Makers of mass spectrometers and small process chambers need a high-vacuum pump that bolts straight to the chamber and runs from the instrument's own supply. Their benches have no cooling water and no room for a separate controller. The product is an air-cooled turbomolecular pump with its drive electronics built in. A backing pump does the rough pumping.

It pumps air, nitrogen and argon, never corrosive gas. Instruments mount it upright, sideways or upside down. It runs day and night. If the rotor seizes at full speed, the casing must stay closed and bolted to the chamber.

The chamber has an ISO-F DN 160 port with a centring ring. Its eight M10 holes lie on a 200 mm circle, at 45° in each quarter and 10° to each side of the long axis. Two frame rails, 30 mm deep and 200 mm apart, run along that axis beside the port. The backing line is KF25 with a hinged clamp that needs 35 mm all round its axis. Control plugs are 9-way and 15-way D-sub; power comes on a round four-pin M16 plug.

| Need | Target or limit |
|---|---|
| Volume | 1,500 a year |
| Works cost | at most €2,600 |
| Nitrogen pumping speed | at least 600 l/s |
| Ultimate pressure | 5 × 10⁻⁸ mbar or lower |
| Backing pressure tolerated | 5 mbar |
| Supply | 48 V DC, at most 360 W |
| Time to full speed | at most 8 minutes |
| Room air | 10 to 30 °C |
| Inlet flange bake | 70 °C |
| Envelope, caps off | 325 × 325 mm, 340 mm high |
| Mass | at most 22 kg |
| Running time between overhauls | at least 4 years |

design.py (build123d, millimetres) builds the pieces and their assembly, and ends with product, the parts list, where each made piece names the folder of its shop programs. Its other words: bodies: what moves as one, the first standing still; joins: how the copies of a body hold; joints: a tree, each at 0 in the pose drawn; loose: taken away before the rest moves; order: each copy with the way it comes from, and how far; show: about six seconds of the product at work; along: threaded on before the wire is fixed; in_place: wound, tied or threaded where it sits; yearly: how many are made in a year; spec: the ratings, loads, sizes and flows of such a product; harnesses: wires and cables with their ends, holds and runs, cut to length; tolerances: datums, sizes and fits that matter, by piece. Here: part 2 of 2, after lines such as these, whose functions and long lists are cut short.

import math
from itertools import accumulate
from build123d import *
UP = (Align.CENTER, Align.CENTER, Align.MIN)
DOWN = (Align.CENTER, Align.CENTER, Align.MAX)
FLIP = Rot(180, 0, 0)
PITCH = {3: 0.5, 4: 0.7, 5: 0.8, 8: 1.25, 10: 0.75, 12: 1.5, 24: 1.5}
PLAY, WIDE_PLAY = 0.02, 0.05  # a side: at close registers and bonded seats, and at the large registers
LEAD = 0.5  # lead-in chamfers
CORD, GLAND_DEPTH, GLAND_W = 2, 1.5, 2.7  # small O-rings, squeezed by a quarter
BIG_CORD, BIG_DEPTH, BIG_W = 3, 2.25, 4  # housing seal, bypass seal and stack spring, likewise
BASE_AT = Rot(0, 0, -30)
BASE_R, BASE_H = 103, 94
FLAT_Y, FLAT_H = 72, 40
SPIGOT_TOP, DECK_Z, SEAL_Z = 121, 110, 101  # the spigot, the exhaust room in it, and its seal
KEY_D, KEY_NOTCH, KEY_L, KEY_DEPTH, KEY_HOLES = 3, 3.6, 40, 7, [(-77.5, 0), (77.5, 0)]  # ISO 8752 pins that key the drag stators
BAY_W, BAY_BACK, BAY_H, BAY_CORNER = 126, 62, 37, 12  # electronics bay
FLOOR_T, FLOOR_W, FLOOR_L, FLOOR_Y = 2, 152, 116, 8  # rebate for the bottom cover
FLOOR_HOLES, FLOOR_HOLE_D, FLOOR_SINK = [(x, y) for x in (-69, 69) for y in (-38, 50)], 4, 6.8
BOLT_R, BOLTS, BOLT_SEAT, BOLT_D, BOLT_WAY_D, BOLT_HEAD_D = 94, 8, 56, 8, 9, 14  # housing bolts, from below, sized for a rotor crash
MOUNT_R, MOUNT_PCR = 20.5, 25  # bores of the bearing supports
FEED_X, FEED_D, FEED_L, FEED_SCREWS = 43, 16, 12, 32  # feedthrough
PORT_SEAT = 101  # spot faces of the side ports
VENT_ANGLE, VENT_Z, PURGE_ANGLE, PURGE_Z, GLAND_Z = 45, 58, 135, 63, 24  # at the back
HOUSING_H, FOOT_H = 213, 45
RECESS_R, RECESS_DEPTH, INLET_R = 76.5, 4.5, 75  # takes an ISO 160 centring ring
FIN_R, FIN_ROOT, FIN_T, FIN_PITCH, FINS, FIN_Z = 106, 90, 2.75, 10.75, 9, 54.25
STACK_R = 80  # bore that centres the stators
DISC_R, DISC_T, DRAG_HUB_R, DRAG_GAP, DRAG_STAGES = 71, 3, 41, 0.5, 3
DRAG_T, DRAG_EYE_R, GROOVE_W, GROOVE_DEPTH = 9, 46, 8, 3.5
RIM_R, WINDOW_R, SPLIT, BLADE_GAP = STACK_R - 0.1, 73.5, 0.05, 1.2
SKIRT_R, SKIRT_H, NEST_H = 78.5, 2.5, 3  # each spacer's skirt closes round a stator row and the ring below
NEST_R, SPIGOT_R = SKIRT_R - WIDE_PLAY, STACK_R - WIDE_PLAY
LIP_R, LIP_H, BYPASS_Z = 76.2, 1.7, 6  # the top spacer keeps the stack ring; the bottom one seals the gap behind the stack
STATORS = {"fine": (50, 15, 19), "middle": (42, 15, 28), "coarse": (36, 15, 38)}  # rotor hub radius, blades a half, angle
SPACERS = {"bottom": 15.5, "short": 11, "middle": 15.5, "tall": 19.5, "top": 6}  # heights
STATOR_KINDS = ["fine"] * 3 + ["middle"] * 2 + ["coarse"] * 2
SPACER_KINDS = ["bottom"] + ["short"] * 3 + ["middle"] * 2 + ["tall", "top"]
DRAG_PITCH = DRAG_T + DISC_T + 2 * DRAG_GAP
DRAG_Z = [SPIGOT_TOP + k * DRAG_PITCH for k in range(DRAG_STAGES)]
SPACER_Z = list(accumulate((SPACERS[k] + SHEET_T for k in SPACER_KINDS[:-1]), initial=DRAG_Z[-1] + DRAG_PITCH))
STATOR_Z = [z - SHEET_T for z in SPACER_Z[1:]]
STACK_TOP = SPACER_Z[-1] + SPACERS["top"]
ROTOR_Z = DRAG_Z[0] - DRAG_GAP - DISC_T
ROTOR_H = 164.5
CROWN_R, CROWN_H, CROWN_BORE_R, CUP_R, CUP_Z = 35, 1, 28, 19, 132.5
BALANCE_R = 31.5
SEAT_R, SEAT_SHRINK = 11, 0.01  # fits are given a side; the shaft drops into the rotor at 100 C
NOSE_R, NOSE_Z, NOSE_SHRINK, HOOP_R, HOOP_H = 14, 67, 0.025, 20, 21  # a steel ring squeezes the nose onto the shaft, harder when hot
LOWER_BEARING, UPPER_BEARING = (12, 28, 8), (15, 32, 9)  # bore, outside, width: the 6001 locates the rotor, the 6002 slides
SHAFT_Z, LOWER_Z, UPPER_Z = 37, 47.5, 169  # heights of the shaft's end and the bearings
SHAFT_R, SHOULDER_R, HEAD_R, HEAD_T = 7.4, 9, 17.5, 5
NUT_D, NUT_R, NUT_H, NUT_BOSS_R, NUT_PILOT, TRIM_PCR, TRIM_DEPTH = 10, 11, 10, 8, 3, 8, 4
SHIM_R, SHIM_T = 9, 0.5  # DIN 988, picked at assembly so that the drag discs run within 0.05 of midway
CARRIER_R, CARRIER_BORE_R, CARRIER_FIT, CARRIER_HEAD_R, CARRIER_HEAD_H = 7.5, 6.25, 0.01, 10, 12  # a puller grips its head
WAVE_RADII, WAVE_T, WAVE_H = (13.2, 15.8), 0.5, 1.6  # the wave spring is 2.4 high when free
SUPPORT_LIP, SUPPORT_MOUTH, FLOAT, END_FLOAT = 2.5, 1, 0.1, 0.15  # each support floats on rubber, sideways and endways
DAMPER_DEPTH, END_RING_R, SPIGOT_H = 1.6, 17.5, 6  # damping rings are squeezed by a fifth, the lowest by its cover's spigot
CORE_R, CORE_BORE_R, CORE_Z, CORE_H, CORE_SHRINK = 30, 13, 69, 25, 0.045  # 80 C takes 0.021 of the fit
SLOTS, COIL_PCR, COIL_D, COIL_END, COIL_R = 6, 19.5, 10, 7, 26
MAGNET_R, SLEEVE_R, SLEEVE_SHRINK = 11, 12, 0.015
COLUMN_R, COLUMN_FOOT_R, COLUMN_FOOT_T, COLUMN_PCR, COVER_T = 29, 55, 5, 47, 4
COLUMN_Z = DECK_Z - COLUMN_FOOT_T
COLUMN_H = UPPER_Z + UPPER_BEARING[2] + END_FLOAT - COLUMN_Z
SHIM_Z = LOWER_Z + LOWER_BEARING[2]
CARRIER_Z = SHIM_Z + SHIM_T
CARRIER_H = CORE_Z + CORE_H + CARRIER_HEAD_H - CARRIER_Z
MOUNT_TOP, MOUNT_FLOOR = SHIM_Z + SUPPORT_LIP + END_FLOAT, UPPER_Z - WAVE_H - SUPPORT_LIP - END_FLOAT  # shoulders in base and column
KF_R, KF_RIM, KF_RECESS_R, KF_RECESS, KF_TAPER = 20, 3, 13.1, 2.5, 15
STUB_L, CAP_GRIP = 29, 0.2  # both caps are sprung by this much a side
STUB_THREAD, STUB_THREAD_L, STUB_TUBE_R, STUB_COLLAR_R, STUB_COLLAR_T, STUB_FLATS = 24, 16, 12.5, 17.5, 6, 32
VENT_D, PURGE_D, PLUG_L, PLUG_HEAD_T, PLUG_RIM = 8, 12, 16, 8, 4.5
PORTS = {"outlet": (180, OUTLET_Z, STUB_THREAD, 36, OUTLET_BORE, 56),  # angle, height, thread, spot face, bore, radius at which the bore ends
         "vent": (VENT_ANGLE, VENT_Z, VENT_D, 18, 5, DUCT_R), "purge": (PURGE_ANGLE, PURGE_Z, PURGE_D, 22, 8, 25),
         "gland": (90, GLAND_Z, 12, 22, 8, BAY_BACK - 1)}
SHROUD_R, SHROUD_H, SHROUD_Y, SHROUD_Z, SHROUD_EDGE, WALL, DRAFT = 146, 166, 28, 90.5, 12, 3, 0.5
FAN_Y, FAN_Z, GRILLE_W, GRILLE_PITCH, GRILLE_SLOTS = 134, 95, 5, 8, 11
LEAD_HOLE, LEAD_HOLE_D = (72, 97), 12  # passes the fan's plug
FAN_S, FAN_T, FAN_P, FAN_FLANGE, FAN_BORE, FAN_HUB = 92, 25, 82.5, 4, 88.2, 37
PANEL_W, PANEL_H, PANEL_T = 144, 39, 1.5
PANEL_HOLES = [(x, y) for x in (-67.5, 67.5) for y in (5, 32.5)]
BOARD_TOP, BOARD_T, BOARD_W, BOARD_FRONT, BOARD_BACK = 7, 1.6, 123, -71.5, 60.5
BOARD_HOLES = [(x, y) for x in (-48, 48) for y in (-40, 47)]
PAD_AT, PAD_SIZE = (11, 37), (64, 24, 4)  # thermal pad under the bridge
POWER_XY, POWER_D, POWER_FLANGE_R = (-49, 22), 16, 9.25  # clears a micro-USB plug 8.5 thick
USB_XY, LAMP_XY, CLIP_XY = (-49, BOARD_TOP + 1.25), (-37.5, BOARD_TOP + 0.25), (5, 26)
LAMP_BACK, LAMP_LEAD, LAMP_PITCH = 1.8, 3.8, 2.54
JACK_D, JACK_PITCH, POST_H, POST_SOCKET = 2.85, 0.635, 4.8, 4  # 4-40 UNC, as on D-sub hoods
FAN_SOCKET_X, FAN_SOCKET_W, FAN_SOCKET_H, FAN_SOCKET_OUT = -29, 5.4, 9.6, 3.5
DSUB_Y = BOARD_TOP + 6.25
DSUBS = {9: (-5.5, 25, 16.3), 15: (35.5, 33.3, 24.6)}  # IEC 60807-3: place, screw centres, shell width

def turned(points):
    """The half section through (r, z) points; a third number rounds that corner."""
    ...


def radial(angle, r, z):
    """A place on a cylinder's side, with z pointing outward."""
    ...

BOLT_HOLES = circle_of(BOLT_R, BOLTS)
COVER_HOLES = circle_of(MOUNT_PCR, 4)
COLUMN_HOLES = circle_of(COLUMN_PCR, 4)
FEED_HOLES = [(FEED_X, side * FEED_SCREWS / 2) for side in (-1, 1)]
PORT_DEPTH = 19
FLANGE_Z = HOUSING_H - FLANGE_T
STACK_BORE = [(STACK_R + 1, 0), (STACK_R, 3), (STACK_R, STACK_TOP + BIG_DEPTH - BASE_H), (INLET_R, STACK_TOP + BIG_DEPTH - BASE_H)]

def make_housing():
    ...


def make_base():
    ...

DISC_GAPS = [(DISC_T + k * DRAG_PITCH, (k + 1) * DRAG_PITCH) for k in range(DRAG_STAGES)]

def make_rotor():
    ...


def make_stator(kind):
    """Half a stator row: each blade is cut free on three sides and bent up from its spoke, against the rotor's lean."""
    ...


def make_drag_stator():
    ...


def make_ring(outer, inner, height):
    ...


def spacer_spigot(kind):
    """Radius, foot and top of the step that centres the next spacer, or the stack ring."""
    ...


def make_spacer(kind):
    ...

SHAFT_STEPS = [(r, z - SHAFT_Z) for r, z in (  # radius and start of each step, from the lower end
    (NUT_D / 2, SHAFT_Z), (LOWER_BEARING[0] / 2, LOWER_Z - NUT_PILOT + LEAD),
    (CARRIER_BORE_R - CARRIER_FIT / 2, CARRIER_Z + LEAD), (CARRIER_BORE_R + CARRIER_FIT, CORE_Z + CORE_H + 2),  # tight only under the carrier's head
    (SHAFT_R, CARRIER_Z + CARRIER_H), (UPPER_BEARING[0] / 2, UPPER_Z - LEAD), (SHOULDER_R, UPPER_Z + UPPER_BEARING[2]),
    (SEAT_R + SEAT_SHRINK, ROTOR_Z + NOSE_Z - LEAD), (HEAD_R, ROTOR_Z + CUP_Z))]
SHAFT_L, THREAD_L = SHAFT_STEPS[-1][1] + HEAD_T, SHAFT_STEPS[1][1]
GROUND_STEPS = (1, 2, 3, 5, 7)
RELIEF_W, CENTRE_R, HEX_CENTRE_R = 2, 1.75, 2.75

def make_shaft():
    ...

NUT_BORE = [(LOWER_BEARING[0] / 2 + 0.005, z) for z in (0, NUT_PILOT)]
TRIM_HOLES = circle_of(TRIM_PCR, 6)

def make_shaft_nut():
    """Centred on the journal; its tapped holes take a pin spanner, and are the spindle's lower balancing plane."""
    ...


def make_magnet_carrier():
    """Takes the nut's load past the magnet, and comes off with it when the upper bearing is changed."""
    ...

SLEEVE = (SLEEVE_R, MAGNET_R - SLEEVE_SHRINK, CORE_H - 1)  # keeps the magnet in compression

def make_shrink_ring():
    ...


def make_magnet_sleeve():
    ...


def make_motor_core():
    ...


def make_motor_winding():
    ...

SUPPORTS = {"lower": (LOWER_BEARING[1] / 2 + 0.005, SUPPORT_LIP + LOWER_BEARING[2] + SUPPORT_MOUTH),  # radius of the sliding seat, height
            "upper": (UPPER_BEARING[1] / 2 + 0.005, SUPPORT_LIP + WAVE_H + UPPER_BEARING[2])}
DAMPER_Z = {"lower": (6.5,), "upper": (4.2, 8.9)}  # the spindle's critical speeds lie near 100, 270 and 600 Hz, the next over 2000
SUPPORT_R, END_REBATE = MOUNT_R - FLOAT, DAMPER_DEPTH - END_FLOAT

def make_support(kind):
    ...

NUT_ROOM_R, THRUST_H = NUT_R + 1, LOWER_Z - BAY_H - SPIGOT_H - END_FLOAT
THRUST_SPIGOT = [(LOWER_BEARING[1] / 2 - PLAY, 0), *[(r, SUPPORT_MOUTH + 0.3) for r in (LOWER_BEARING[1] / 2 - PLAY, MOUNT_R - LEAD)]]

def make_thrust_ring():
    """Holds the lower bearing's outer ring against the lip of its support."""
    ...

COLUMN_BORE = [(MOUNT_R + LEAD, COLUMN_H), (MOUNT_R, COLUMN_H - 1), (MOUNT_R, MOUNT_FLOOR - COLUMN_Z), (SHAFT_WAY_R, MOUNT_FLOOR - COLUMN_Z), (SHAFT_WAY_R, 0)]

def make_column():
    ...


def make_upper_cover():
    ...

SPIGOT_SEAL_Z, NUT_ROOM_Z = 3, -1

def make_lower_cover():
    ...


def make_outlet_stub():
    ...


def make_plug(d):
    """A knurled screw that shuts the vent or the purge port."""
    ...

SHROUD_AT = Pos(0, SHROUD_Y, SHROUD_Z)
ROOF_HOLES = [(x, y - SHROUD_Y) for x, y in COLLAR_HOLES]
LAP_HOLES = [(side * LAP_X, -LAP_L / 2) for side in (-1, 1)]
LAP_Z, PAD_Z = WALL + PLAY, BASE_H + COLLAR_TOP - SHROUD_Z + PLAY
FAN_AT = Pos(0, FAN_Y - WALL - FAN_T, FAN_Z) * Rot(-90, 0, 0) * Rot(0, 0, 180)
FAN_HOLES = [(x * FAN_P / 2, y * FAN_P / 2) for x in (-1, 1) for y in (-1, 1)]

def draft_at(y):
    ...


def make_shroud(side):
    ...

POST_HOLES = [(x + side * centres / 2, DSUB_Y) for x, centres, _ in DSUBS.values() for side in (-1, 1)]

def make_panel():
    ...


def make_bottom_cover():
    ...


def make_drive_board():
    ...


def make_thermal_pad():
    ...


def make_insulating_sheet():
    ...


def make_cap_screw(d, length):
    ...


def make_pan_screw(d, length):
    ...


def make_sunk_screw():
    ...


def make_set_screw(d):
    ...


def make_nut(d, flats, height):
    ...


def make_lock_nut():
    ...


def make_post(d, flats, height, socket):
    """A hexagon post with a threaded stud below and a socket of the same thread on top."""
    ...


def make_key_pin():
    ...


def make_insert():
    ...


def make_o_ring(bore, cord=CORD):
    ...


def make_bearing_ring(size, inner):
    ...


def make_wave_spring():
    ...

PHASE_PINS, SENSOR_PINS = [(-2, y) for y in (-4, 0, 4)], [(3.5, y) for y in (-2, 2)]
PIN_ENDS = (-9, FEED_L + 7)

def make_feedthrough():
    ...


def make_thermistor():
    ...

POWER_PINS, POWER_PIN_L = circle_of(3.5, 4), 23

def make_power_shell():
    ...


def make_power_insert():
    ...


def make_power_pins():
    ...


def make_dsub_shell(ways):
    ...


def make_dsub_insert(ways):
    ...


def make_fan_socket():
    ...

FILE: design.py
def make_lamp():
    with BuildPart() as lamp:
        revolve(turned([(0, 0), (1.9, 0), (1.9, 1), (1.5, 1), (1.5, 3, 0.8), (0, 3)]))
        with GridLocations(LAMP_PITCH, 0, 2, 1):  # leads, bent down through the board
            Box(0.5, 0.5, LAMP_LEAD, align=DOWN)
            with Locations((0, -1.25, -LAMP_LEAD)):
                Box(0.5, 3, 0.5)
    return lamp.part


def make_cable_clip():
    with BuildPart() as clip:
        with BuildSketch(Plane.XZ):
            with Locations((-3, 1)):
                Rectangle(13, 2)
            with Locations((-10, 3)):
                Circle(3)
                Circle(2, mode=Mode.SUBTRACT)
        extrude(amount=3.5, both=True)
        Hole(3.4 / 2)
    return clip.part


def make_cable_gland():
    with BuildPart() as body:
        with BuildSketch():
            RegularPolygon(7.5, 6, major_radius=False)
        extrude(amount=3.5)
        revolve(turned([(0, -8), (6, -8), (6, 5.5), (8.4, 5.5), (8.4, 16), (6, 22), (0, 22)]))
        Hole(1.85)
    return body.part


def make_fan_frame():
    with BuildPart() as frame:
        with BuildSketch(Plane.XY, Plane.XY.offset(FAN_T - FAN_FLANGE)):
            RectangleRounded(FAN_S, FAN_S, 4)
        extrude(amount=FAN_FLANGE)
        Cylinder(FAN_S / 2 - 0.2, FAN_T, align=UP)
        Hole(FAN_BORE / 2)
        Cylinder(FAN_HUB / 2, 3, align=UP)
        with PolarLocations(0, 2, 0, 180):
            Box(FAN_BORE + 1, 4, 3, align=UP)
        with Locations(FAN_HOLES):
            Hole(4.3 / 2)
    return frame.part


def make_fan_rotor():
    with BuildPart() as rotor:
        with Locations((0, 0, 14)):
            Cylinder(FAN_HUB / 2, 21.2)
            with PolarLocations(29, 7):
                Box(26, 22, 1.2, rotation=(45, 0, 0))
    return rotor.part


def make_inlet_cap():
    r = RECESS_R + CAP_GRIP
    with BuildPart() as cap:
        revolve(turned([(0, -4), (r, -4), (r, 0), (80, 0), (80, 7, 1), (r - 1, 7), (r - 1, -3), (0, -3)]))
    return cap.part


def make_outlet_cap():
    r = KF_R - CAP_GRIP
    with BuildPart() as cap:
        revolve(turned([(0, 0), (r, 0), (r, -6), (r + 1.2, -6), (r + 1.2, 1.2, 1), (0, 1.2)]))
    return cap.part


PANEL_AT = BASE_AT * Pos(0, -FLAT_Y, 0) * Rot(90, 0, 0)
PANEL_FACE = PANEL_AT * Pos(0, 0, PANEL_T)
POWER_AT = PANEL_FACE * Pos(POWER_XY)
DSUB_AT = {ways: PANEL_AT * Pos(x, DSUB_Y) for ways, (x, *_) in DSUBS.items()}
OUTLET_AT, VENT_AT, PURGE_AT, GLAND_AT = (BASE_AT * radial(angle, PORT_SEAT, z) for angle, z, *_ in PORTS.values())
LEAD_AT = SHROUD_AT * Pos(*LEAD_HOLE, draft_at(LEAD_HOLE[1])) * Rot(DRAFT, 0, 0) * FLIP
FEED_AT = BASE_AT * Pos(FEED_X, 0, BAY_H)
MOTOR_AT = BASE_AT * Pos(0, 0, CORE_Z)
SENSOR_AT = MOTOR_AT * Pos(COIL_PCR + 2, 7, CORE_H + COIL_END)
SUPPORT_AT = {"upper": Pos(0, 0, MOUNT_FLOOR + END_FLOAT), "lower": Pos(0, 0, MOUNT_TOP - END_FLOAT) * FLIP}
END_RING_AT = [Pos(0, 0, z + side * DAMPER_DEPTH / 2) for z, side in ((MOUNT_FLOOR, 1), (COLUMN_Z + COLUMN_H, -1), (MOUNT_TOP, -1), (BAY_H + SPIGOT_H, 1))]
NUT_AT = Pos(0, 0, LOWER_Z) * FLIP
DRAG_AT = [BASE_AT * Pos(0, 0, z) * Rot(0, 0, half) for z in DRAG_Z for half in (0, 180)]
STATOR_AT = {kind: [Pos(0, 0, z) * Rot(0, 0, 90 * k + half) for k, z in enumerate(STATOR_Z) if STATOR_KINDS[k] == kind for half in (0, 180)]
             for kind in STATORS}  # the split turns a quarter from row to row
SPACER_AT = {kind: [Pos(0, 0, z) for z, k in zip(SPACER_Z, SPACER_KINDS) if k == kind] for kind in SPACERS}


def copies(piece, places):
    return [place * piece for place in places]


if __name__ == "__main__":
    cover_screw, small_screw = make_cap_screw(3, 10), make_pan_screw(3, 8)
    assembly = Compound(children=[
        BASE_AT * make_base(),  # Base-1
        Pos(0, 0, BASE_H) * make_housing(),  # Housing-1
        *copies(make_cap_screw(BOLT_D, 55), [BASE_AT * Pos(*p, BOLT_SEAT) * FLIP for p in BOLT_HOLES]),  # Housing bolt
        Pos(0, 0, SEAL_Z) * make_o_ring(155, BIG_CORD),  # Housing seal-1
        Pos(0, 0, SPACER_Z[0] + BYPASS_Z) * make_o_ring(155, BIG_CORD),  # Bypass seal-1
        Pos(0, 0, STACK_TOP + BIG_DEPTH / 2) * make_o_ring(154, BIG_CORD),  # Stack ring-1
        *copies(make_drag_stator(), DRAG_AT),  # Drag stator
        *copies(make_key_pin(), [BASE_AT * Pos(*p, SPIGOT_TOP - KEY_DEPTH) for p in KEY_HOLES]),  # Key pin
        *copies(make_stator("fine"), STATOR_AT["fine"]),  # Fine stator
        *copies(make_stator("middle"), STATOR_AT["middle"]),  # Middle stator
        *copies(make_stator("coarse"), STATOR_AT["coarse"]),  # Coarse stator
        *copies(make_spacer("bottom"), SPACER_AT["bottom"]),  # Bottom spacer
        *copies(make_spacer("short"), SPACER_AT["short"]),  # Short spacer
        *copies(make_spacer("middle"), SPACER_AT["middle"]),  # Middle spacer
        *copies(make_spacer("tall"), SPACER_AT["tall"]),  # Tall spacer
        *copies(make_spacer("top"), SPACER_AT["top"]),  # Top spacer
        Pos(0, 0, ROTOR_Z) * make_rotor(),  # Rotor-1
        Pos(0, 0, SHAFT_Z) * make_shaft(),  # Shaft-1
        Pos(0, 0, ROTOR_Z + NOSE_Z) * make_shrink_ring(),  # Shrink ring-1
        NUT_AT * make_shaft_nut(),  # Shaft nut, thread lock-1
        *copies(make_set_screw(4), [Pos(side * BALANCE_R, 0, ROTOR_Z + ROTOR_H + CROWN_H - 0.9) for side in (-1, 1)]),  # Upper balance screw
        *copies(make_set_screw(3), [NUT_AT * Pos(*p, NUT_H) for p in TRIM_HOLES[::3]]),  # Lower balance screw
        Pos(0, 0, SHIM_Z) * make_ring(SHIM_R, LOWER_BEARING[0] / 2 + PLAY, SHIM_T),  # Height shim-1
        Pos(0, 0, CARRIER_Z) * make_magnet_carrier(),  # Magnet carrier-1
        Pos(0, 0, CORE_Z) * make_ring(MAGNET_R, CARRIER_R, CORE_H),  # Motor magnet-1
        Pos(0, 0, CORE_Z + 0.5) * make_magnet_sleeve(),  # Magnet sleeve-1
        MOTOR_AT * make_motor_core(),  # Motor core-1
        MOTOR_AT * make_motor_winding(),  # Motor winding-1
        SENSOR_AT * make_thermistor(),  # Thermistor-1
        BASE_AT * Pos(0, 0, COLUMN_Z) * make_column(),  # Bearing column-1
        *copies(make_cap_screw(5, 16), [BASE_AT * Pos(*p, DECK_Z) for p in COLUMN_HOLES]),  # Column screw
        SUPPORT_AT["upper"] * make_support("upper"),  # Upper support-1
        SUPPORT_AT["lower"] * make_support("lower"),  # Lower support-1
        NUT_AT * make_thrust_ring(),  # Thrust ring-1
        *copies(make_o_ring(37.5), [at * Pos(0, 0, z) for kind, at in SUPPORT_AT.items() for z in DAMPER_Z[kind]]),  # Damping ring
        *copies(make_o_ring(2 * END_RING_R), END_RING_AT),  # End damping ring
        Pos(0, 0, UPPER_Z) * make_bearing_ring(UPPER_BEARING, inner=True),  # Upper bearing inner-1
        Pos(0, 0, UPPER_Z) * make_bearing_ring(UPPER_BEARING, inner=False),  # Upper bearing outer-1
        Pos(0, 0, LOWER_Z) * make_bearing_ring(LOWER_BEARING, inner=True),  # Lower bearing inner-1
        Pos(0, 0, LOWER_Z) * make_bearing_ring(LOWER_BEARING, inner=False),  # Lower bearing outer-1
        Pos(0, 0, UPPER_Z - WAVE_H) * make_wave_spring(),  # Preload spring-1
        BASE_AT * Pos(0, 0, COLUMN_Z + COLUMN_H) * make_upper_cover(),  # Upper cover-1
        BASE_AT * Pos(0, 0, BAY_H) * make_lower_cover(),  # Lower cover-1
        Pos(0, 0, BAY_H + SPIGOT_SEAL_Z) * make_o_ring(38),  # Cover seal-1
        FEED_AT * make_feedthrough(),  # Feedthrough-1
        FEED_AT * Pos(0, 0, GLAND_DEPTH / 2) * make_o_ring(FEED_D + 1),  # Feedthrough seal-1
        *copies(cover_screw, [BASE_AT * Pos(*p, COLUMN_Z + COLUMN_H + COVER_T) for p in COVER_HOLES]),  # Upper cover screw
        *copies(cover_screw, [BASE_AT * Pos(*p, BAY_H - COVER_T) * FLIP for p in COVER_HOLES]),  # Lower cover screw
        *copies(cover_screw, [BASE_AT * Pos(*p, BAY_H - COVER_T) * FLIP for p in FEED_HOLES]),  # Feedthrough screw
        OUTLET_AT * make_outlet_stub(),  # Outlet stub-1
        OUTLET_AT * Pos(0, 0, -GLAND_DEPTH / 2) * make_o_ring(STUB_THREAD + 1),  # Outlet seal-1
        VENT_AT * make_plug(VENT_D),  # Vent plug-1
        VENT_AT * Pos(0, 0, -GLAND_DEPTH / 2) * make_o_ring(VENT_D + 1),  # Vent seal-1
        PURGE_AT * make_plug(PURGE_D),  # Purge plug-1
        PURGE_AT * Pos(0, 0, -GLAND_DEPTH / 2) * make_o_ring(PURGE_D + 1),  # Purge seal-1
        BASE_AT * Pos(0, 0, BOARD_TOP - BOARD_T) * make_drive_board(),  # Drive board-1
        *copies(make_post(3, 5.5, BAY_H - BOARD_TOP, 8), [BASE_AT * Pos(*p, BAY_H) * FLIP for p in BOARD_HOLES]),  # Standoff
        *copies(small_screw, [BASE_AT * Pos(*p, BOARD_TOP - BOARD_T) * FLIP for p in BOARD_HOLES]),  # Board screw
        BASE_AT * Pos(*PAD_AT, FLOOR_T) * make_thermal_pad(),  # Thermal pad-1
        BASE_AT * Pos(0, 0, FLOOR_T) * make_insulating_sheet(),  # Insulating sheet-1
        BASE_AT * make_bottom_cover(),  # Bottom cover-1
        *copies(make_sunk_screw(), [BASE_AT * Pos(p) * FLIP for p in FLOOR_HOLES]),  # Bottom screw
        PANEL_AT * make_panel(),  # Panel-1
        *copies(small_screw, [PANEL_FACE * Pos(p) for p in PANEL_HOLES]),  # Panel screw
        POWER_AT * make_power_shell(),  # Power socket-1
        POWER_AT * make_power_insert(),  # Power insert-1
        POWER_AT * make_power_pins(),  # Power pins-1
        PANEL_AT * Pos(POWER_XY) * FLIP * make_nut(POWER_D, 18, 3),  # Power nut-1
        DSUB_AT[9] * make_dsub_shell(9),  # Serial socket-1
        DSUB_AT[9] * make_dsub_insert(9),  # Serial insert-1
        DSUB_AT[15] * make_dsub_shell(15),  # Signal socket-1
        DSUB_AT[15] * make_dsub_insert(15),  # Signal insert-1
        *copies(make_post(JACK_D, 4.75, POST_H, POST_SOCKET), [PANEL_FACE * Pos(p) for p in POST_HOLES]),  # Screw post
        PANEL_AT * Pos(FAN_SOCKET_X, BOARD_TOP + FAN_SOCKET_H / 2, FAN_SOCKET_OUT) * make_fan_socket(),  # Fan socket-1
        PANEL_AT * Pos(*LAMP_XY, -LAMP_BACK) * make_lamp(),  # Status lamp-1
        PANEL_FACE * Pos(CLIP_XY) * make_cable_clip(),  # Cable clip-1
        PANEL_FACE * Pos(*CLIP_XY, 2) * make_ring(3.5, 1.6, 0.5),  # Clip washer-1
        PANEL_FACE * Pos(*CLIP_XY, 2.5) * make_cap_screw(3, 8),  # Clip screw-1
        PANEL_AT * Pos(CLIP_XY) * FLIP * make_nut(3, 5.5, 2.4),  # Clip nut-1
        SHROUD_AT * make_shroud(-1),  # Front shroud-1
        SHROUD_AT * make_shroud(1),  # Rear shroud-1
        *copies(make_ring(5, 2.65, 1), [SHROUD_AT * Pos(x, y, SHROUD_H - draft_at(y)) for x, y in ROOF_HOLES]),  # Shroud washer
        *copies(make_pan_screw(5, 10), [SHROUD_AT * Pos(x, y, SHROUD_H - draft_at(y) + 1) for x, y in ROOF_HOLES]),  # Shroud screw
        *copies(make_pan_screw(4, 8), [SHROUD_AT * Pos(x, y, draft_at(y)) * FLIP for x, y in LAP_HOLES]),  # Seam screw
        *copies(make_insert(), [SHROUD_AT * Pos(x, y, LAP_Z + draft_at(y)) * FLIP for x, y in LAP_HOLES]),  # Seam insert
        SHROUD_AT * FAN_AT * make_fan_frame(),  # Fan frame-1
        SHROUD_AT * FAN_AT * make_fan_rotor(),  # Fan rotor-1
        *copies(make_pan_screw(4, 14), [SHROUD_AT * FAN_AT * Pos(*p, FAN_T + WALL) for p in FAN_HOLES]),  # Fan screw
        *copies(make_lock_nut(), [SHROUD_AT * FAN_AT * Pos(*p, FAN_T - FAN_FLANGE) * FLIP for p in FAN_HOLES]),  # Fan nut
        GLAND_AT * make_cable_gland(),  # Cable gland-1
        Pos(0, 0, BASE_H + HOUSING_H) * make_inlet_cap(),  # Inlet cap-1
        OUTLET_AT * Pos(0, 0, STUB_L) * make_outlet_cap(),  # Outlet cap-1
    ])


def point(place, x=0, y=0, z=0):
    return list((place * Pos(x, y, z)).position)


def way(place, x=0, y=0, z=0):
    return list(Vector(point(place, x, y, z)) - place.position)


def made(name, material, finish, **more):
    return {name: {"folder": name.split(",")[0].lower().replace(" ", "_"), "material": material, "finish": finish, **more}}


def bought(name, material, finish, grams, **more):
    return {"bought": name, "material": material, "finish": finish, "grams": grams, **more}


def thread(male, d, pitch, z0, z1, x=0):
    return {"male": male, "d": d, "pitch": pitch, "from": [x, 0, z0], "to": [x, 0, z1]}


def put(name, side, travel, count=1, first=1):
    return {"put": [name] if name[0] == "@" else [f"{name}-{first + k}" for k in range(count)], "from": side, "travel": travel}


def group(name, first, *steps):
    return {"group": name, "steps": [{"put": [first + "-1"]}, *steps]}


def close(datum, *features):
    """From the face at (r, z) on which a piece seats: an ISO band for each round, plus or minus for each face."""
    return {"general": "ISO 2768-fH", "datums": [[0, *datum]],
            "features": [{"at": [0, r, z], "size" if isinstance(band, str) else "place": band} for r, z, band in features]}


def stack_steps():
    """From the base up: rings drop over the rotor, stator halves slide in between its rows."""
    steps = [(at.position.Z, {"put": [f"{kind.title()} spacer-{k + 1}"], "from": ABOVE, "travel": 180})
             for kind, places in SPACER_AT.items() for k, at in enumerate(places)]
    steps += [(at.position.Z, {"put": [f"{kind.title()} stator-{k + 1}"], "from": way(at, y=1), "travel": 90})
              for kind, places in {"drag": DRAG_AT, **STATOR_AT}.items() for k, at in enumerate(places)]
    return [step for _, step in sorted(steps, key=lambda s: s[0])]


def wire_ends(copy, by, place, pins, z=0, out=1):
    spots = [point(place, *p, z) for p in pins]
    return {"on": copy + "-1", "by": by, "at": [sum(c) / len(pins) for c in zip(*spots)], "out": way(place, z=out),
            "pins": {str(k + 1): spot for k, spot in enumerate(spots)}}


def plug(ref):
    return {"board": "Drive board-1", "ref": ref}


def harness(name, after, a, b, run, wires, holds=None, **more):
    """Wires from each pin of end a to the same pin of end b."""
    return {"name": name, "after": after, "ends": {"a": a, "b": b}, "holds": holds or {}, "runs": [{"via": ["a", *run, "b"], **more}],
            "wires": [[net, f"a.{k + 1}", f"b.{k + 1}", *wire] for k, (net, *wire) in enumerate(wires)]}


ABOVE, BELOW, FRONT, BACK = [0, 0, 1], [0, 0, -1], [0, -1, 0], [0, 1, 0]
OUTSIDE, INSIDE = way(PANEL_AT, z=1), way(PANEL_AT, z=-1)
OUTLET_WAY, VENT_WAY, PURGE_WAY, GLAND_WAY = (way(at, z=1) for at in (OUTLET_AT, VENT_AT, PURGE_AT, GLAND_AT))
ALUMINIUM, SHEET, STAINLESS = "aluminium 6061-T6", "aluminium 5052-H32", "stainless steel 304"
SPINDLE_STEEL = "stainless steel 17-4PH"  # bar in the aged condition H1075
PHASE_WIRES = [(net, "AWG18 PTFE " + colour, 8.6) for net, colour in zip("UVW", ("brown", "black", "grey"))]
SENSOR_WIRES = [("TEMP", "AWG26 PTFE white", 0.001), ("GND", "AWG26 PTFE blue", 0.001)]
SUPPLY_WIRES = [("VIN", "AWG20 red", 3.4)] * 2 + [("GND", "AWG20 black", 3.4)] * 2
FAN_WIRES = [("FAN", "AWG22 red", 0.22), ("GND", "AWG22 black", 0.22)]
PAIR = [(0, -0.8), (0, 0.8)]
POWER_SOCKET, FAN = "circular panel connector M16, 4 pins, 60 V, 5 A a pin", "axial fan 92 x 92 x 25, 12 V 2.6 W, 87 m3/h, AWG22 leads of 400 mm"
FAN_PLUG = {"by": "JST SM 2", "at": point(LEAD_AT, z=33), "row": [1, 0, 0]}  # under the shroud, which comes off with its fan
BEARING = "hybrid ball bearing {}, P4, Si3N4 balls, PEEK cage, vacuum grease, 60,000 rpm"
FASTENERS = {"Column screw": "ISO4762 M5x16", "Upper cover screw": "ISO4762 M3x10",
             "Lower cover screw": "ISO4762 M3x10", "Feedthrough screw": "ISO4762 M3x10", "Clip screw": "ISO4762 M3x8",
             "Board screw": "ISO7045 M3x8", "Panel screw": "ISO7045 M3x8", "Bottom screw": "ISO10642 M3x8",
             "Shroud screw": "ISO7045 M5x10", "Seam screw": "ISO7045 M4x8", "Fan screw": "ISO7045 M4x14", "Fan nut": "ISO10511 M4",
             "Clip nut": "ISO4032 M3", "Clip washer": "ISO7089 M3", "Shroud washer": "ISO7089 M5",
             "Upper balance screw": "ISO4026 M4x4", "Lower balance screw": "ISO4026 M3x3"}  # balancing decides which holes they take
O_RINGS = {"Housing seal": "155x3", "Bypass seal": "155x3", "Stack ring": "154x3", "Damping ring": "37.5x2", "End damping ring": "35x2", "Cover seal": "38x2",
           "Feedthrough seal": "17x2", "Outlet seal": "25x2", "Vent seal": "9x2", "Purge seal": "13x2"}

product = {
    "name": "Turbomolecular vacuum pump",
    "yearly": 1500,
    "pieces": {
        **made("Base", ALUMINIUM, "aluminium", threads=[
            {"male": False, "d": d, "pitch": PITCH[d], "from": point(radial(angle, PORT_SEAT, z)), "to": point(radial(angle, PORT_SEAT - PORT_DEPTH, z))}
            for angle, z, d, *_ in PORTS.values()]),
        **made("Housing", ALUMINIUM, "aluminium"),
        **made("Rotor", "aluminium 7075-T6", "aluminium"),
        **made("Shaft", SPINDLE_STEEL, "stainless steel", threads=[thread(True, NUT_D, PITCH[NUT_D], 0, THREAD_L - RELIEF_W)]),
        **made("Shaft nut, thread lock", STAINLESS, "stainless steel", threads=[thread(False, NUT_D, PITCH[NUT_D], NUT_PILOT, NUT_H)]),
        **made("Shrink ring", SPINDLE_STEEL, "stainless steel"),
        **made("Magnet carrier", SPINDLE_STEEL, "stainless steel"),
        **made("Drag stator", ALUMINIUM, "aluminium"),
        **made("Fine stator", STAINLESS, "stainless steel"),
        **made("Middle stator", STAINLESS, "stainless steel"),
        **made("Coarse stator", STAINLESS, "stainless steel"),
        **made("Bottom spacer", ALUMINIUM, "aluminium"),
        **made("Short spacer", ALUMINIUM, "aluminium"),
        **made("Middle spacer", ALUMINIUM, "aluminium"),
        **made("Tall spacer", ALUMINIUM, "aluminium"),
        **made("Top spacer", ALUMINIUM, "aluminium"),
        **made("Magnet sleeve", "titanium grade 5", "titanium"),
        **made("Motor core", "electrical steel NO20", "dark green paint"),  # an insulating epoxy coat
        **made("Motor winding", "copper winding", "copper"),
        **made("Bearing column", ALUMINIUM, "aluminium"),
        **made("Upper support", STAINLESS, "stainless steel"),
        **made("Lower support", STAINLESS, "stainless steel"),
        **made("Thrust ring", STAINLESS, "stainless steel"),
        **made("Upper cover", ALUMINIUM, "aluminium"),
        **made("Lower cover", ALUMINIUM, "aluminium"),
        **made("Outlet stub", STAINLESS, "stainless steel", threads=[thread(True, STUB_THREAD, PITCH[STUB_THREAD], 0, -STUB_THREAD_L)]),
        **made("Vent plug", STAINLESS, "stainless steel", threads=[thread(True, VENT_D, PITCH[VENT_D], 0, -PLUG_L)]),
        **made("Purge plug", STAINLESS, "stainless steel", threads=[thread(True, PURGE_D, PITCH[PURGE_D], 0, -PLUG_L)]),
        **made("Drive board", "FR4", "green plastic"),
        **made("Panel", SHEET, "aluminium"),
        **made("Bottom cover", SHEET, "aluminium"),
        **made("Thermal pad", "silicone", "grey rubber"),  # ceramic-filled gap filler
        **made("Insulating sheet", "polyester film", "white plastic"),
        **made("Front shroud", "ABS", "#c2c3b4 plastic"),
        **made("Rear shroud", "ABS", "#c2c3b4 plastic"),
        **{name: {"bought": size, "finish": "stainless steel"} for name, size in FASTENERS.items()},
        **{name: {"bought": "ORING " + size, "material": "rubber FKM"} for name, size in O_RINGS.items()},
        **{f"{end} bearing {ring}": bought(BEARING.format(size), "stainless steel 440C", "bright steel", grams * share)
           for end, size, grams in (("Upper", 6002, 28), ("Lower", 6001, 20)) for ring, share in (("inner", 0.25), ("outer", 0.75))},
        "Housing bolt": {"bought": "ISO4762 M8x55 12.9", "finish": "blackened steel"},
        "Key pin": bought("slotted spring pin ISO 8752 3 x 40, stainless", "stainless spring steel 301", "stainless steel", 1.3),
        "Height shim": bought("shim ring 12 x 18 x 0.5, steel, DIN 988", "steel strip, cold rolled", "bright steel", 0.6),
        "Preload spring": bought("wave spring washer for bearing 6002, 31.6 x 26.4 x 0.5, 70 N", "spring steel", "bright steel", 0.9, flexible=True),
        "Motor magnet": bought("SmCo ring magnet 22 x 15 x 25, two poles, ground to h6", "magnet SmCo", "nickel", 42),
        "Thermistor": bought("NTC thermistor 10k with PTFE leads", "ceramic", "black plastic", 0.2),
        "Feedthrough": bought("glass-sealed vacuum feedthrough, 5 pins, 10 A", STAINLESS, "stainless steel", 45),
        "Standoff": bought("board pillar M3 x 30, stud and socket", "brass", "brass", 6,
                           threads=[thread(True, 3, 0.5, 0, -6), thread(False, 3, 0.5, 30, 22)]),
        "Screw post": bought("D-sub screw post 4-40 UNC", "brass", "nickel", 1,
                             threads=[thread(True, JACK_D, JACK_PITCH, 0, -6), thread(False, JACK_D, JACK_PITCH, POST_H, POST_H - POST_SOCKET)]),
        "Power socket": bought(POWER_SOCKET, "brass", "nickel", 12, threads=[thread(True, POWER_D, 0.75, 0, -8)]),
        "Power insert": bought(POWER_SOCKET, "PBT", "black plastic", 2),
        "Power pins": bought(POWER_SOCKET, "brass", "nickel", 1),
        "Power nut": bought("panel nut M16 x 0.75", "brass", "nickel", 2, threads=[thread(False, POWER_D, 0.75, 0, 3)]),
        **{f"{name} socket": bought(f"D-sub socket, {ways}-way, right-angle", "steel", "nickel", ways,
                                    threads=[thread(False, JACK_D, JACK_PITCH, 0, -5, side * DSUBS[ways][1] / 2) for side in (-1, 1)])
           for name, ways in (("Serial", 9), ("Signal", 15))},
        **{f"{name} insert": bought(f"D-sub socket, {ways}-way, right-angle", "PBT", "black plastic", 1) for name, ways in (("Serial", 9), ("Signal", 15))},
        "Fan socket": bought("Mini-Fit header, 2 pins, right-angle", "PA6", "#e6e0c8 plastic", 1),
        "Status lamp": bought("low-profile LED 3 mm, green, 2 V 10 mA 0.02 W", "epoxy", "#2f4a36 plastic", 0.1),
        "Cable clip": bought("nylon P-clip 4 mm, 7 wide, M3, natural", "PA6", "#e4dcd2 plastic", 0.4, flexible=True),
        "Cable gland": {"bought": "GLAND M12"},
        "Seam insert": {"bought": "INSERT M4x4"},
        "Fan frame": bought(FAN, "PBT", "black plastic", 50),
        "Fan rotor": bought(FAN, "PBT", "dark grey plastic", 34),
        "Inlet cap": bought("protective flange cap ISO 160", "LDPE", "#c8322b plastic", 30, flexible=True),
        "Outlet cap": bought("protective flange cap KF25", "LDPE", "#c8322b plastic", 2, flexible=True),
    },
    "bodies": {
        "frame": ["Base-1"],
        "rotor": [name + "-1" for name in ("Rotor", "Shaft", "Shrink ring", "Shaft nut, thread lock", "Height shim", "Magnet carrier",
                                           "Motor magnet", "Magnet sleeve", "Upper bearing inner", "Lower bearing inner")]
        + [f"{end} balance screw-{k}" for end in ("Upper", "Lower") for k in (1, 2)],
        "fan": ["Fan rotor-1"], "inlet cap": ["Inlet cap-1"], "outlet cap": ["Outlet cap-1"],
    },
    "joins": [[a + "-1", b + "-1", how] for a, b, how in (
        ("Rotor", "Shaft", "press"), ("Shrink ring", "Rotor", "press"),  # these four are shrunk together, the outer piece warm
        ("Magnet sleeve", "Motor magnet", "press"), ("Motor core", "Base", "press"),
        ("Magnet carrier", "Shaft", "press"), ("Upper bearing inner", "Shaft", "press"),
        ("Motor winding", "Motor core", "glue"),  # wound in the slots and impregnated
        ("Motor magnet", "Magnet carrier", "glue"), ("Thermistor", "Motor winding", "glue"),
        ("Thermal pad", "Bottom cover", "glue"), ("Insulating sheet", "Bottom cover", "glue"),
        ("Power insert", "Power socket", "press"), ("Power pins", "Power insert", "press"),
        *[(part, "Drive board", "solder") for part in ("Serial socket", "Signal socket", "Fan socket", "Status lamp")])]
    + [[f"Seam insert-{k}", "Rear shroud-1", "press"] for k in (1, 2)]  # knurled and melted in
    + [[f"Key pin-{k}", "Base-1", "press"] for k in (1, 2)],
    "joints": [  # the motor turns the rotor anticlockwise, seen from the inlet; the caps come off before use
        {"name": "spin", "type": "hinge", "on": "frame", "moves": "rotor", "at": [0, 0, UPPER_Z], "axis": ABOVE},
        {"name": "fan", "type": "hinge", "on": "frame", "moves": "fan", "at": point(SHROUD_AT * FAN_AT), "axis": BACK},
        {"name": "uncap inlet", "type": "slide", "on": "frame", "moves": "inlet cap", "at": [0, 0, BASE_H + HOUSING_H], "axis": ABOVE,
         "range": [0, 120], "loose": True},
        {"name": "uncap outlet", "type": "slide", "on": "frame", "moves": "outlet cap", "at": point(OUTLET_AT, z=STUB_L), "axis": OUTLET_WAY,
         "range": [0, 40], "loose": True},
    ],
    "harnesses": [
        # The leads in the vacuum reach into the bay, where they are soldered and cleaned before the feedthrough goes in
        harness("Motor leads", "Feedthrough seal-1", wire_ends("Motor winding", "lead", MOTOR_AT * radial(0, COIL_R, CORE_H + COIL_END / 2), [(0, y) for _, y in PHASE_PINS]),
                wire_ends("Feedthrough", "solder", FEED_AT, PHASE_PINS, PIN_ENDS[1]), [95], PHASE_WIRES),
        harness("Thermistor leads", "Feedthrough seal-1", wire_ends("Thermistor", "lead", SENSOR_AT * radial(0, 3, 1), PAIR),
                wire_ends("Feedthrough", "solder", FEED_AT, SENSOR_PINS, PIN_ENDS[1]), [105], SENSOR_WIRES),
        harness("Motor harness", "Standoff-4", wire_ends("Feedthrough", "solder", FEED_AT, PHASE_PINS, PIN_ENDS[0], -1), plug("J2"), [88], PHASE_WIRES),
        harness("Sensor harness", "Standoff-4", wire_ends("Feedthrough", "solder", FEED_AT, SENSOR_PINS, PIN_ENDS[0], -1), plug("J3"), [75], SENSOR_WIRES, cover="twisted"),
        harness("Supply harness", "@panel", wire_ends("Power pins", "solder", POWER_AT, POWER_PINS, -POWER_PIN_L / 2, -1), plug("J1"), [56], SUPPLY_WIRES),
        harness("Fan cable", "Fan screw-4", wire_ends("Fan frame", "lead", SHROUD_AT * FAN_AT * radial(-90, FAN_S / 2 - 0.2, FAN_T / 2), PAIR),
                {**FAN_PLUG, "out": ABOVE, "mates": "Fan tail.a"}, [42, "wall", 95, point(LEAD_AT)], FAN_WIRES,
                {"wall": {"by": "tape", "on": "Rear shroud-1", "at": point(SHROUD_AT, 30, FAN_Y - WALL - 1.8, 32), "along": [1, 0, 0]}}, cover="sleeve"),
        harness("Fan tail", "Standoff-4", {**FAN_PLUG, "out": BELOW, "mates": "Fan cable.b"}, {**plug("J8"), "fitted_in_place": True},
                [52, "gland", 145, point(BASE_AT, 0, BAY_BACK - 5, GLAND_Z)], FAN_WIRES,
                {"gland": {"by": "Cable gland-1", "at": point(GLAND_AT, z=12), "along": GLAND_WAY}}, cover="sleeve"),
    ],
    "order": [
        {"put": ["Base-1"]}, put("Key pin", ABOVE, 15, 2),
        group("motor", "Motor core", {"put": ["Motor winding-1"], "in_place": "wound"}, put("Thermistor", ABOVE, 10)),
        put("@motor", ABOVE, 60),

        put("Feedthrough seal", BELOW, 45), put("Feedthrough", BELOW, 70), put("Feedthrough screw", BELOW, 50, 2),
        put("Bearing column", ABOVE, 20), put("Column screw", ABOVE, 90, 4),
        group("upper mount", "Upper support", put("Damping ring", BELOW, 10), put("Damping ring", ABOVE, 10, first=2),
              put("End damping ring", BELOW, 5), put("End damping ring", ABOVE, 5, first=2)),
        put("@upper mount", ABOVE, 20), put("Upper cover", ABOVE, 10), put("Upper cover screw", ABOVE, 15, 4), put("Preload spring", ABOVE, 20),
        group("magnet", "Motor magnet", put("Magnet sleeve", BELOW, 30)), group("carrier", "Magnet carrier", put("@magnet", BELOW, 45)),
        group("spindle", "Rotor", put("Shaft", ABOVE, 250), put("Shrink ring", BELOW, 175),
              {"put": ["Upper bearing outer-1", "Upper bearing inner-1"], "from": BELOW, "travel": 145}, put("@carrier", BELOW, 75),
              put("Upper balance screw", ABOVE, 10, 2)),
        group("nut", "Shaft nut, thread lock", put("Lower balance screw", BELOW, 10, 2)),
        # The spindle is balanced whole, to G1 at crown and nut; the marked nut and the lower bearing come off to fit it, and it is trimmed again at speed
        put("@spindle", ABOVE, 155), put("Height shim", BELOW, 60),
        group("lower mount", "Lower support", put("Damping ring", BELOW, 10, first=3), put("End damping ring", ABOVE, 5, first=3)),
        put("@lower mount", BELOW, 60), {"put": ["Lower bearing outer-1", "Lower bearing inner-1"], "from": BELOW, "travel": 60}, put("@nut", BELOW, 50),
        put("Thrust ring", BELOW, 50), put("End damping ring", BELOW, 50, first=4),
        group("lower cover", "Lower cover", put("Cover seal", ABOVE, 10)),
        put("@lower cover", BELOW, 50), put("Lower cover screw", BELOW, 50, 4),
        put("Housing seal", ABOVE, 190), *stack_steps(), put("Bypass seal", ABOVE, 120), put("Stack ring", ABOVE, 20),
        put("Housing", ABOVE, 195), put("Housing bolt", BELOW, 110, BOLTS),
        put("Outlet seal", OUTLET_WAY, 10), put("Outlet stub", OUTLET_WAY, 20),
        put("Vent seal", VENT_WAY, 10), put("Vent plug", VENT_WAY, 20), put("Purge seal", PURGE_WAY, 10), put("Purge plug", PURGE_WAY, 20),
        put("Cable gland", GLAND_WAY, 20),
        group("rear shroud", "Rear shroud", put("Seam insert", BELOW, 10, 2), {"put": ["Fan frame-1", "Fan rotor-1"], "from": FRONT, "travel": 160},
              *[{"put": [f"Fan nut-{k + 1}"], "path": [way(FAN_AT, y=y / 3), [0, -160, 0]]} for k, (_, y) in enumerate(FAN_HOLES)], put("Fan screw", BACK, 15, 4)),
        put("@rear shroud", BACK, 110), put("Front shroud", FRONT, 145),
        put("Shroud washer", ABOVE, 5, 6), put("Shroud screw", ABOVE, 14, 6), put("Seam screw", BELOW, 15, 2),
        put("Standoff", BELOW, 45, 4),
        group("panel", "Panel", {"put": ["Power socket-1", "Power insert-1", "Power pins-1"], "from": OUTSIDE, "travel": 15}, put("Power nut", INSIDE, 15),
              put("Cable clip", OUTSIDE, 10), put("Clip washer", OUTSIDE, 10), put("Clip screw", OUTSIDE, 15), put("Clip nut", INSIDE, 10)),
        group("drive", "Drive board", *[{"put": [f"{name} socket-1", f"{name} insert-1"], "from": ABOVE, "travel": 20} for name in ("Serial", "Signal")],
              put("Fan socket", ABOVE, 20), put("Status lamp", ABOVE, 20), put("@panel", OUTSIDE, 25), put("Screw post", OUTSIDE, 10, 4)),
        put("@drive", BELOW, 45), put("Panel screw", OUTSIDE, 15, 4), put("Board screw", BELOW, 15, 4),
        group("floor", "Bottom cover", put("Insulating sheet", ABOVE, 10), put("Thermal pad", ABOVE, 10)),
        put("@floor", BELOW, 10), put("Bottom screw", BELOW, 12, 4),
        put("Inlet cap", ABOVE, 10), put("Outlet cap", OUTLET_WAY, 10),
    ],
    "tolerances": {  # what sets the running gaps, the fits and the squeeze of the rubber rings
        "Base": close((BASE_R - 3, BASE_H), (INLET_R + 2, SPIGOT_TOP, 0.03), (COLUMN_PCR, COLUMN_Z, 0.05), (MOUNT_R - 3, MOUNT_TOP, 0.05), (MOUNT_PCR, BAY_H, 0.05),
                      (COLUMN_FOOT_R, COLUMN_Z + 2, "H7"), (MOUNT_R, LOWER_Z, "H7"), (CORE_R, CORE_Z + CORE_H / 2, "H6"),
                      (SPIGOT_R, BASE_H + 2, "h7"), (STACK_R - BIG_DEPTH, SEAL_Z, "h9")),
        "Housing": close((FIN_R - 3, 0), (INLET_R + 2, STACK_BORE[-1][1], 0.05), (STACK_R, FOOT_H, "H8")),
        "Bearing column": close((COLUMN_PCR, 0), (MOUNT_R - 3, COLUMN_BORE[2][1], 0.05), (MOUNT_PCR, COLUMN_H, 0.05),
                                (COLUMN_FOOT_R - PLAY, 2, "h7"), (MOUNT_R, UPPER_Z - COLUMN_Z, "H7")),
        "Rotor": close((DISC_R - 3, 0), *[(DISC_R - 3, z, 0.02) for gap in DISC_GAPS for z in gap],
                       (SEAT_R, CUP_Z - 5, "H6"), (NOSE_R + NOSE_SHRINK, NOSE_Z + 10, "js6")),
        "Shaft": close((HEAD_R - 3, SHAFT_STEPS[-1][1]), (SHOULDER_R - 1, SHAFT_STEPS[6][1], 0.05),
                       *[(SHAFT_STEPS[k][0], SHAFT_STEPS[k][1] + 3, "js5") for k in GROUND_STEPS]),
        "Shrink ring": close((HOOP_R - 2, 0), (NOSE_R, 5, "H6")),
        "Shaft nut, thread lock": close((NUT_BOSS_R - 1, 0), (NUT_BORE[0][0], 1, "H7")),
        "Magnet carrier": close((CARRIER_HEAD_R - 1, CARRIER_H), (CARRIER_BORE_R, 5, "H6"), (CARRIER_R - PLAY, 20, "h7")),
        "Magnet sleeve": close((SLEEVE_R - 0.5, 0), (SLEEVE[1], 5, "JS6")),
        "Motor core": close((CORE_R - 2, 0), (CORE_R + CORE_SHRINK, 5, "h6")),
        "Drag stator": close((INLET_R + 2, 0), (INLET_R + 2, DRAG_PITCH, 0.02), (DRAG_EYE_R + 12, DRAG_T, 0.02)),
        **{f"{kind.title()} spacer": close((INLET_R + 2, 0), (INLET_R + 2, height, 0.02), (RIM_R, 1, "h9"), (SKIRT_R, -1, "H8"),
                                           (spacer_spigot(kind)[0], spacer_spigot(kind)[2] - 1, "h8")) for kind, height in SPACERS.items()},
        **{f"{kind.title()} support": close((seat - 1, 0), (seat - 1, SUPPORT_LIP, 0.03), (seat, height / 2, "H6"), (SUPPORT_R, 2, "h7"))
           for kind, (seat, height) in SUPPORTS.items()},
        "Thrust ring": close((NUT_ROOM_R + 1, 0), (NUT_ROOM_R + 1, THRUST_H, 0.03), (THRUST_SPIGOT[0][0], LEAD, "h8")),
        "Lower cover": close((MOUNT_PCR, 0), (END_RING_R, SPIGOT_H, 0.03), (MOUNT_R - PLAY, 1, "h8")),
    },
    "show": [{"move": {"uncap inlet": 120, "uncap outlet": 40}, "seconds": 1.5}, {"light": True, "seconds": 0.5},
             {"move": {"spin": 1080, "fan": 1080}, "seconds": 4, "steady": True}],
    "spec": {
        "size": [2 * SHROUD_R, None, BASE_H + HOUSING_H], "grams": 19200, "volts": 48, "rpm": 48000,
        "watts": 320,  # during the six minutes of run-up; 60 to 100 W of loss at speed
        "mbar": 1e-8, "bake_c": 80, "range_c": [5, 35], "meets": ["air", "N2", "Ar"],
        "vacuum": ["Housing-1", "Base-1", "Lower cover-1", "Outlet stub-1", "Vent plug-1", "Purge plug-1", "Feedthrough-1"],
        # The inlet has the standard's recess and bolt circle, but its slots want a chamber drilled to their own angles
        "mates": [["Housing-1", "ISO-F160 flange", [0, 0, BASE_H + HOUSING_H], ABOVE],
                  ["Outlet stub-1", "KF25 flange", point(OUTLET_AT, z=STUB_L), OUTLET_WAY]],
        "flows": [{"of": "nitrogen", "bar": -1, "in": [0, 0, BASE_H + FLANGE_Z + 5], "out": point(OUTLET_AT, z=STUB_L - 5)}],
    },
}
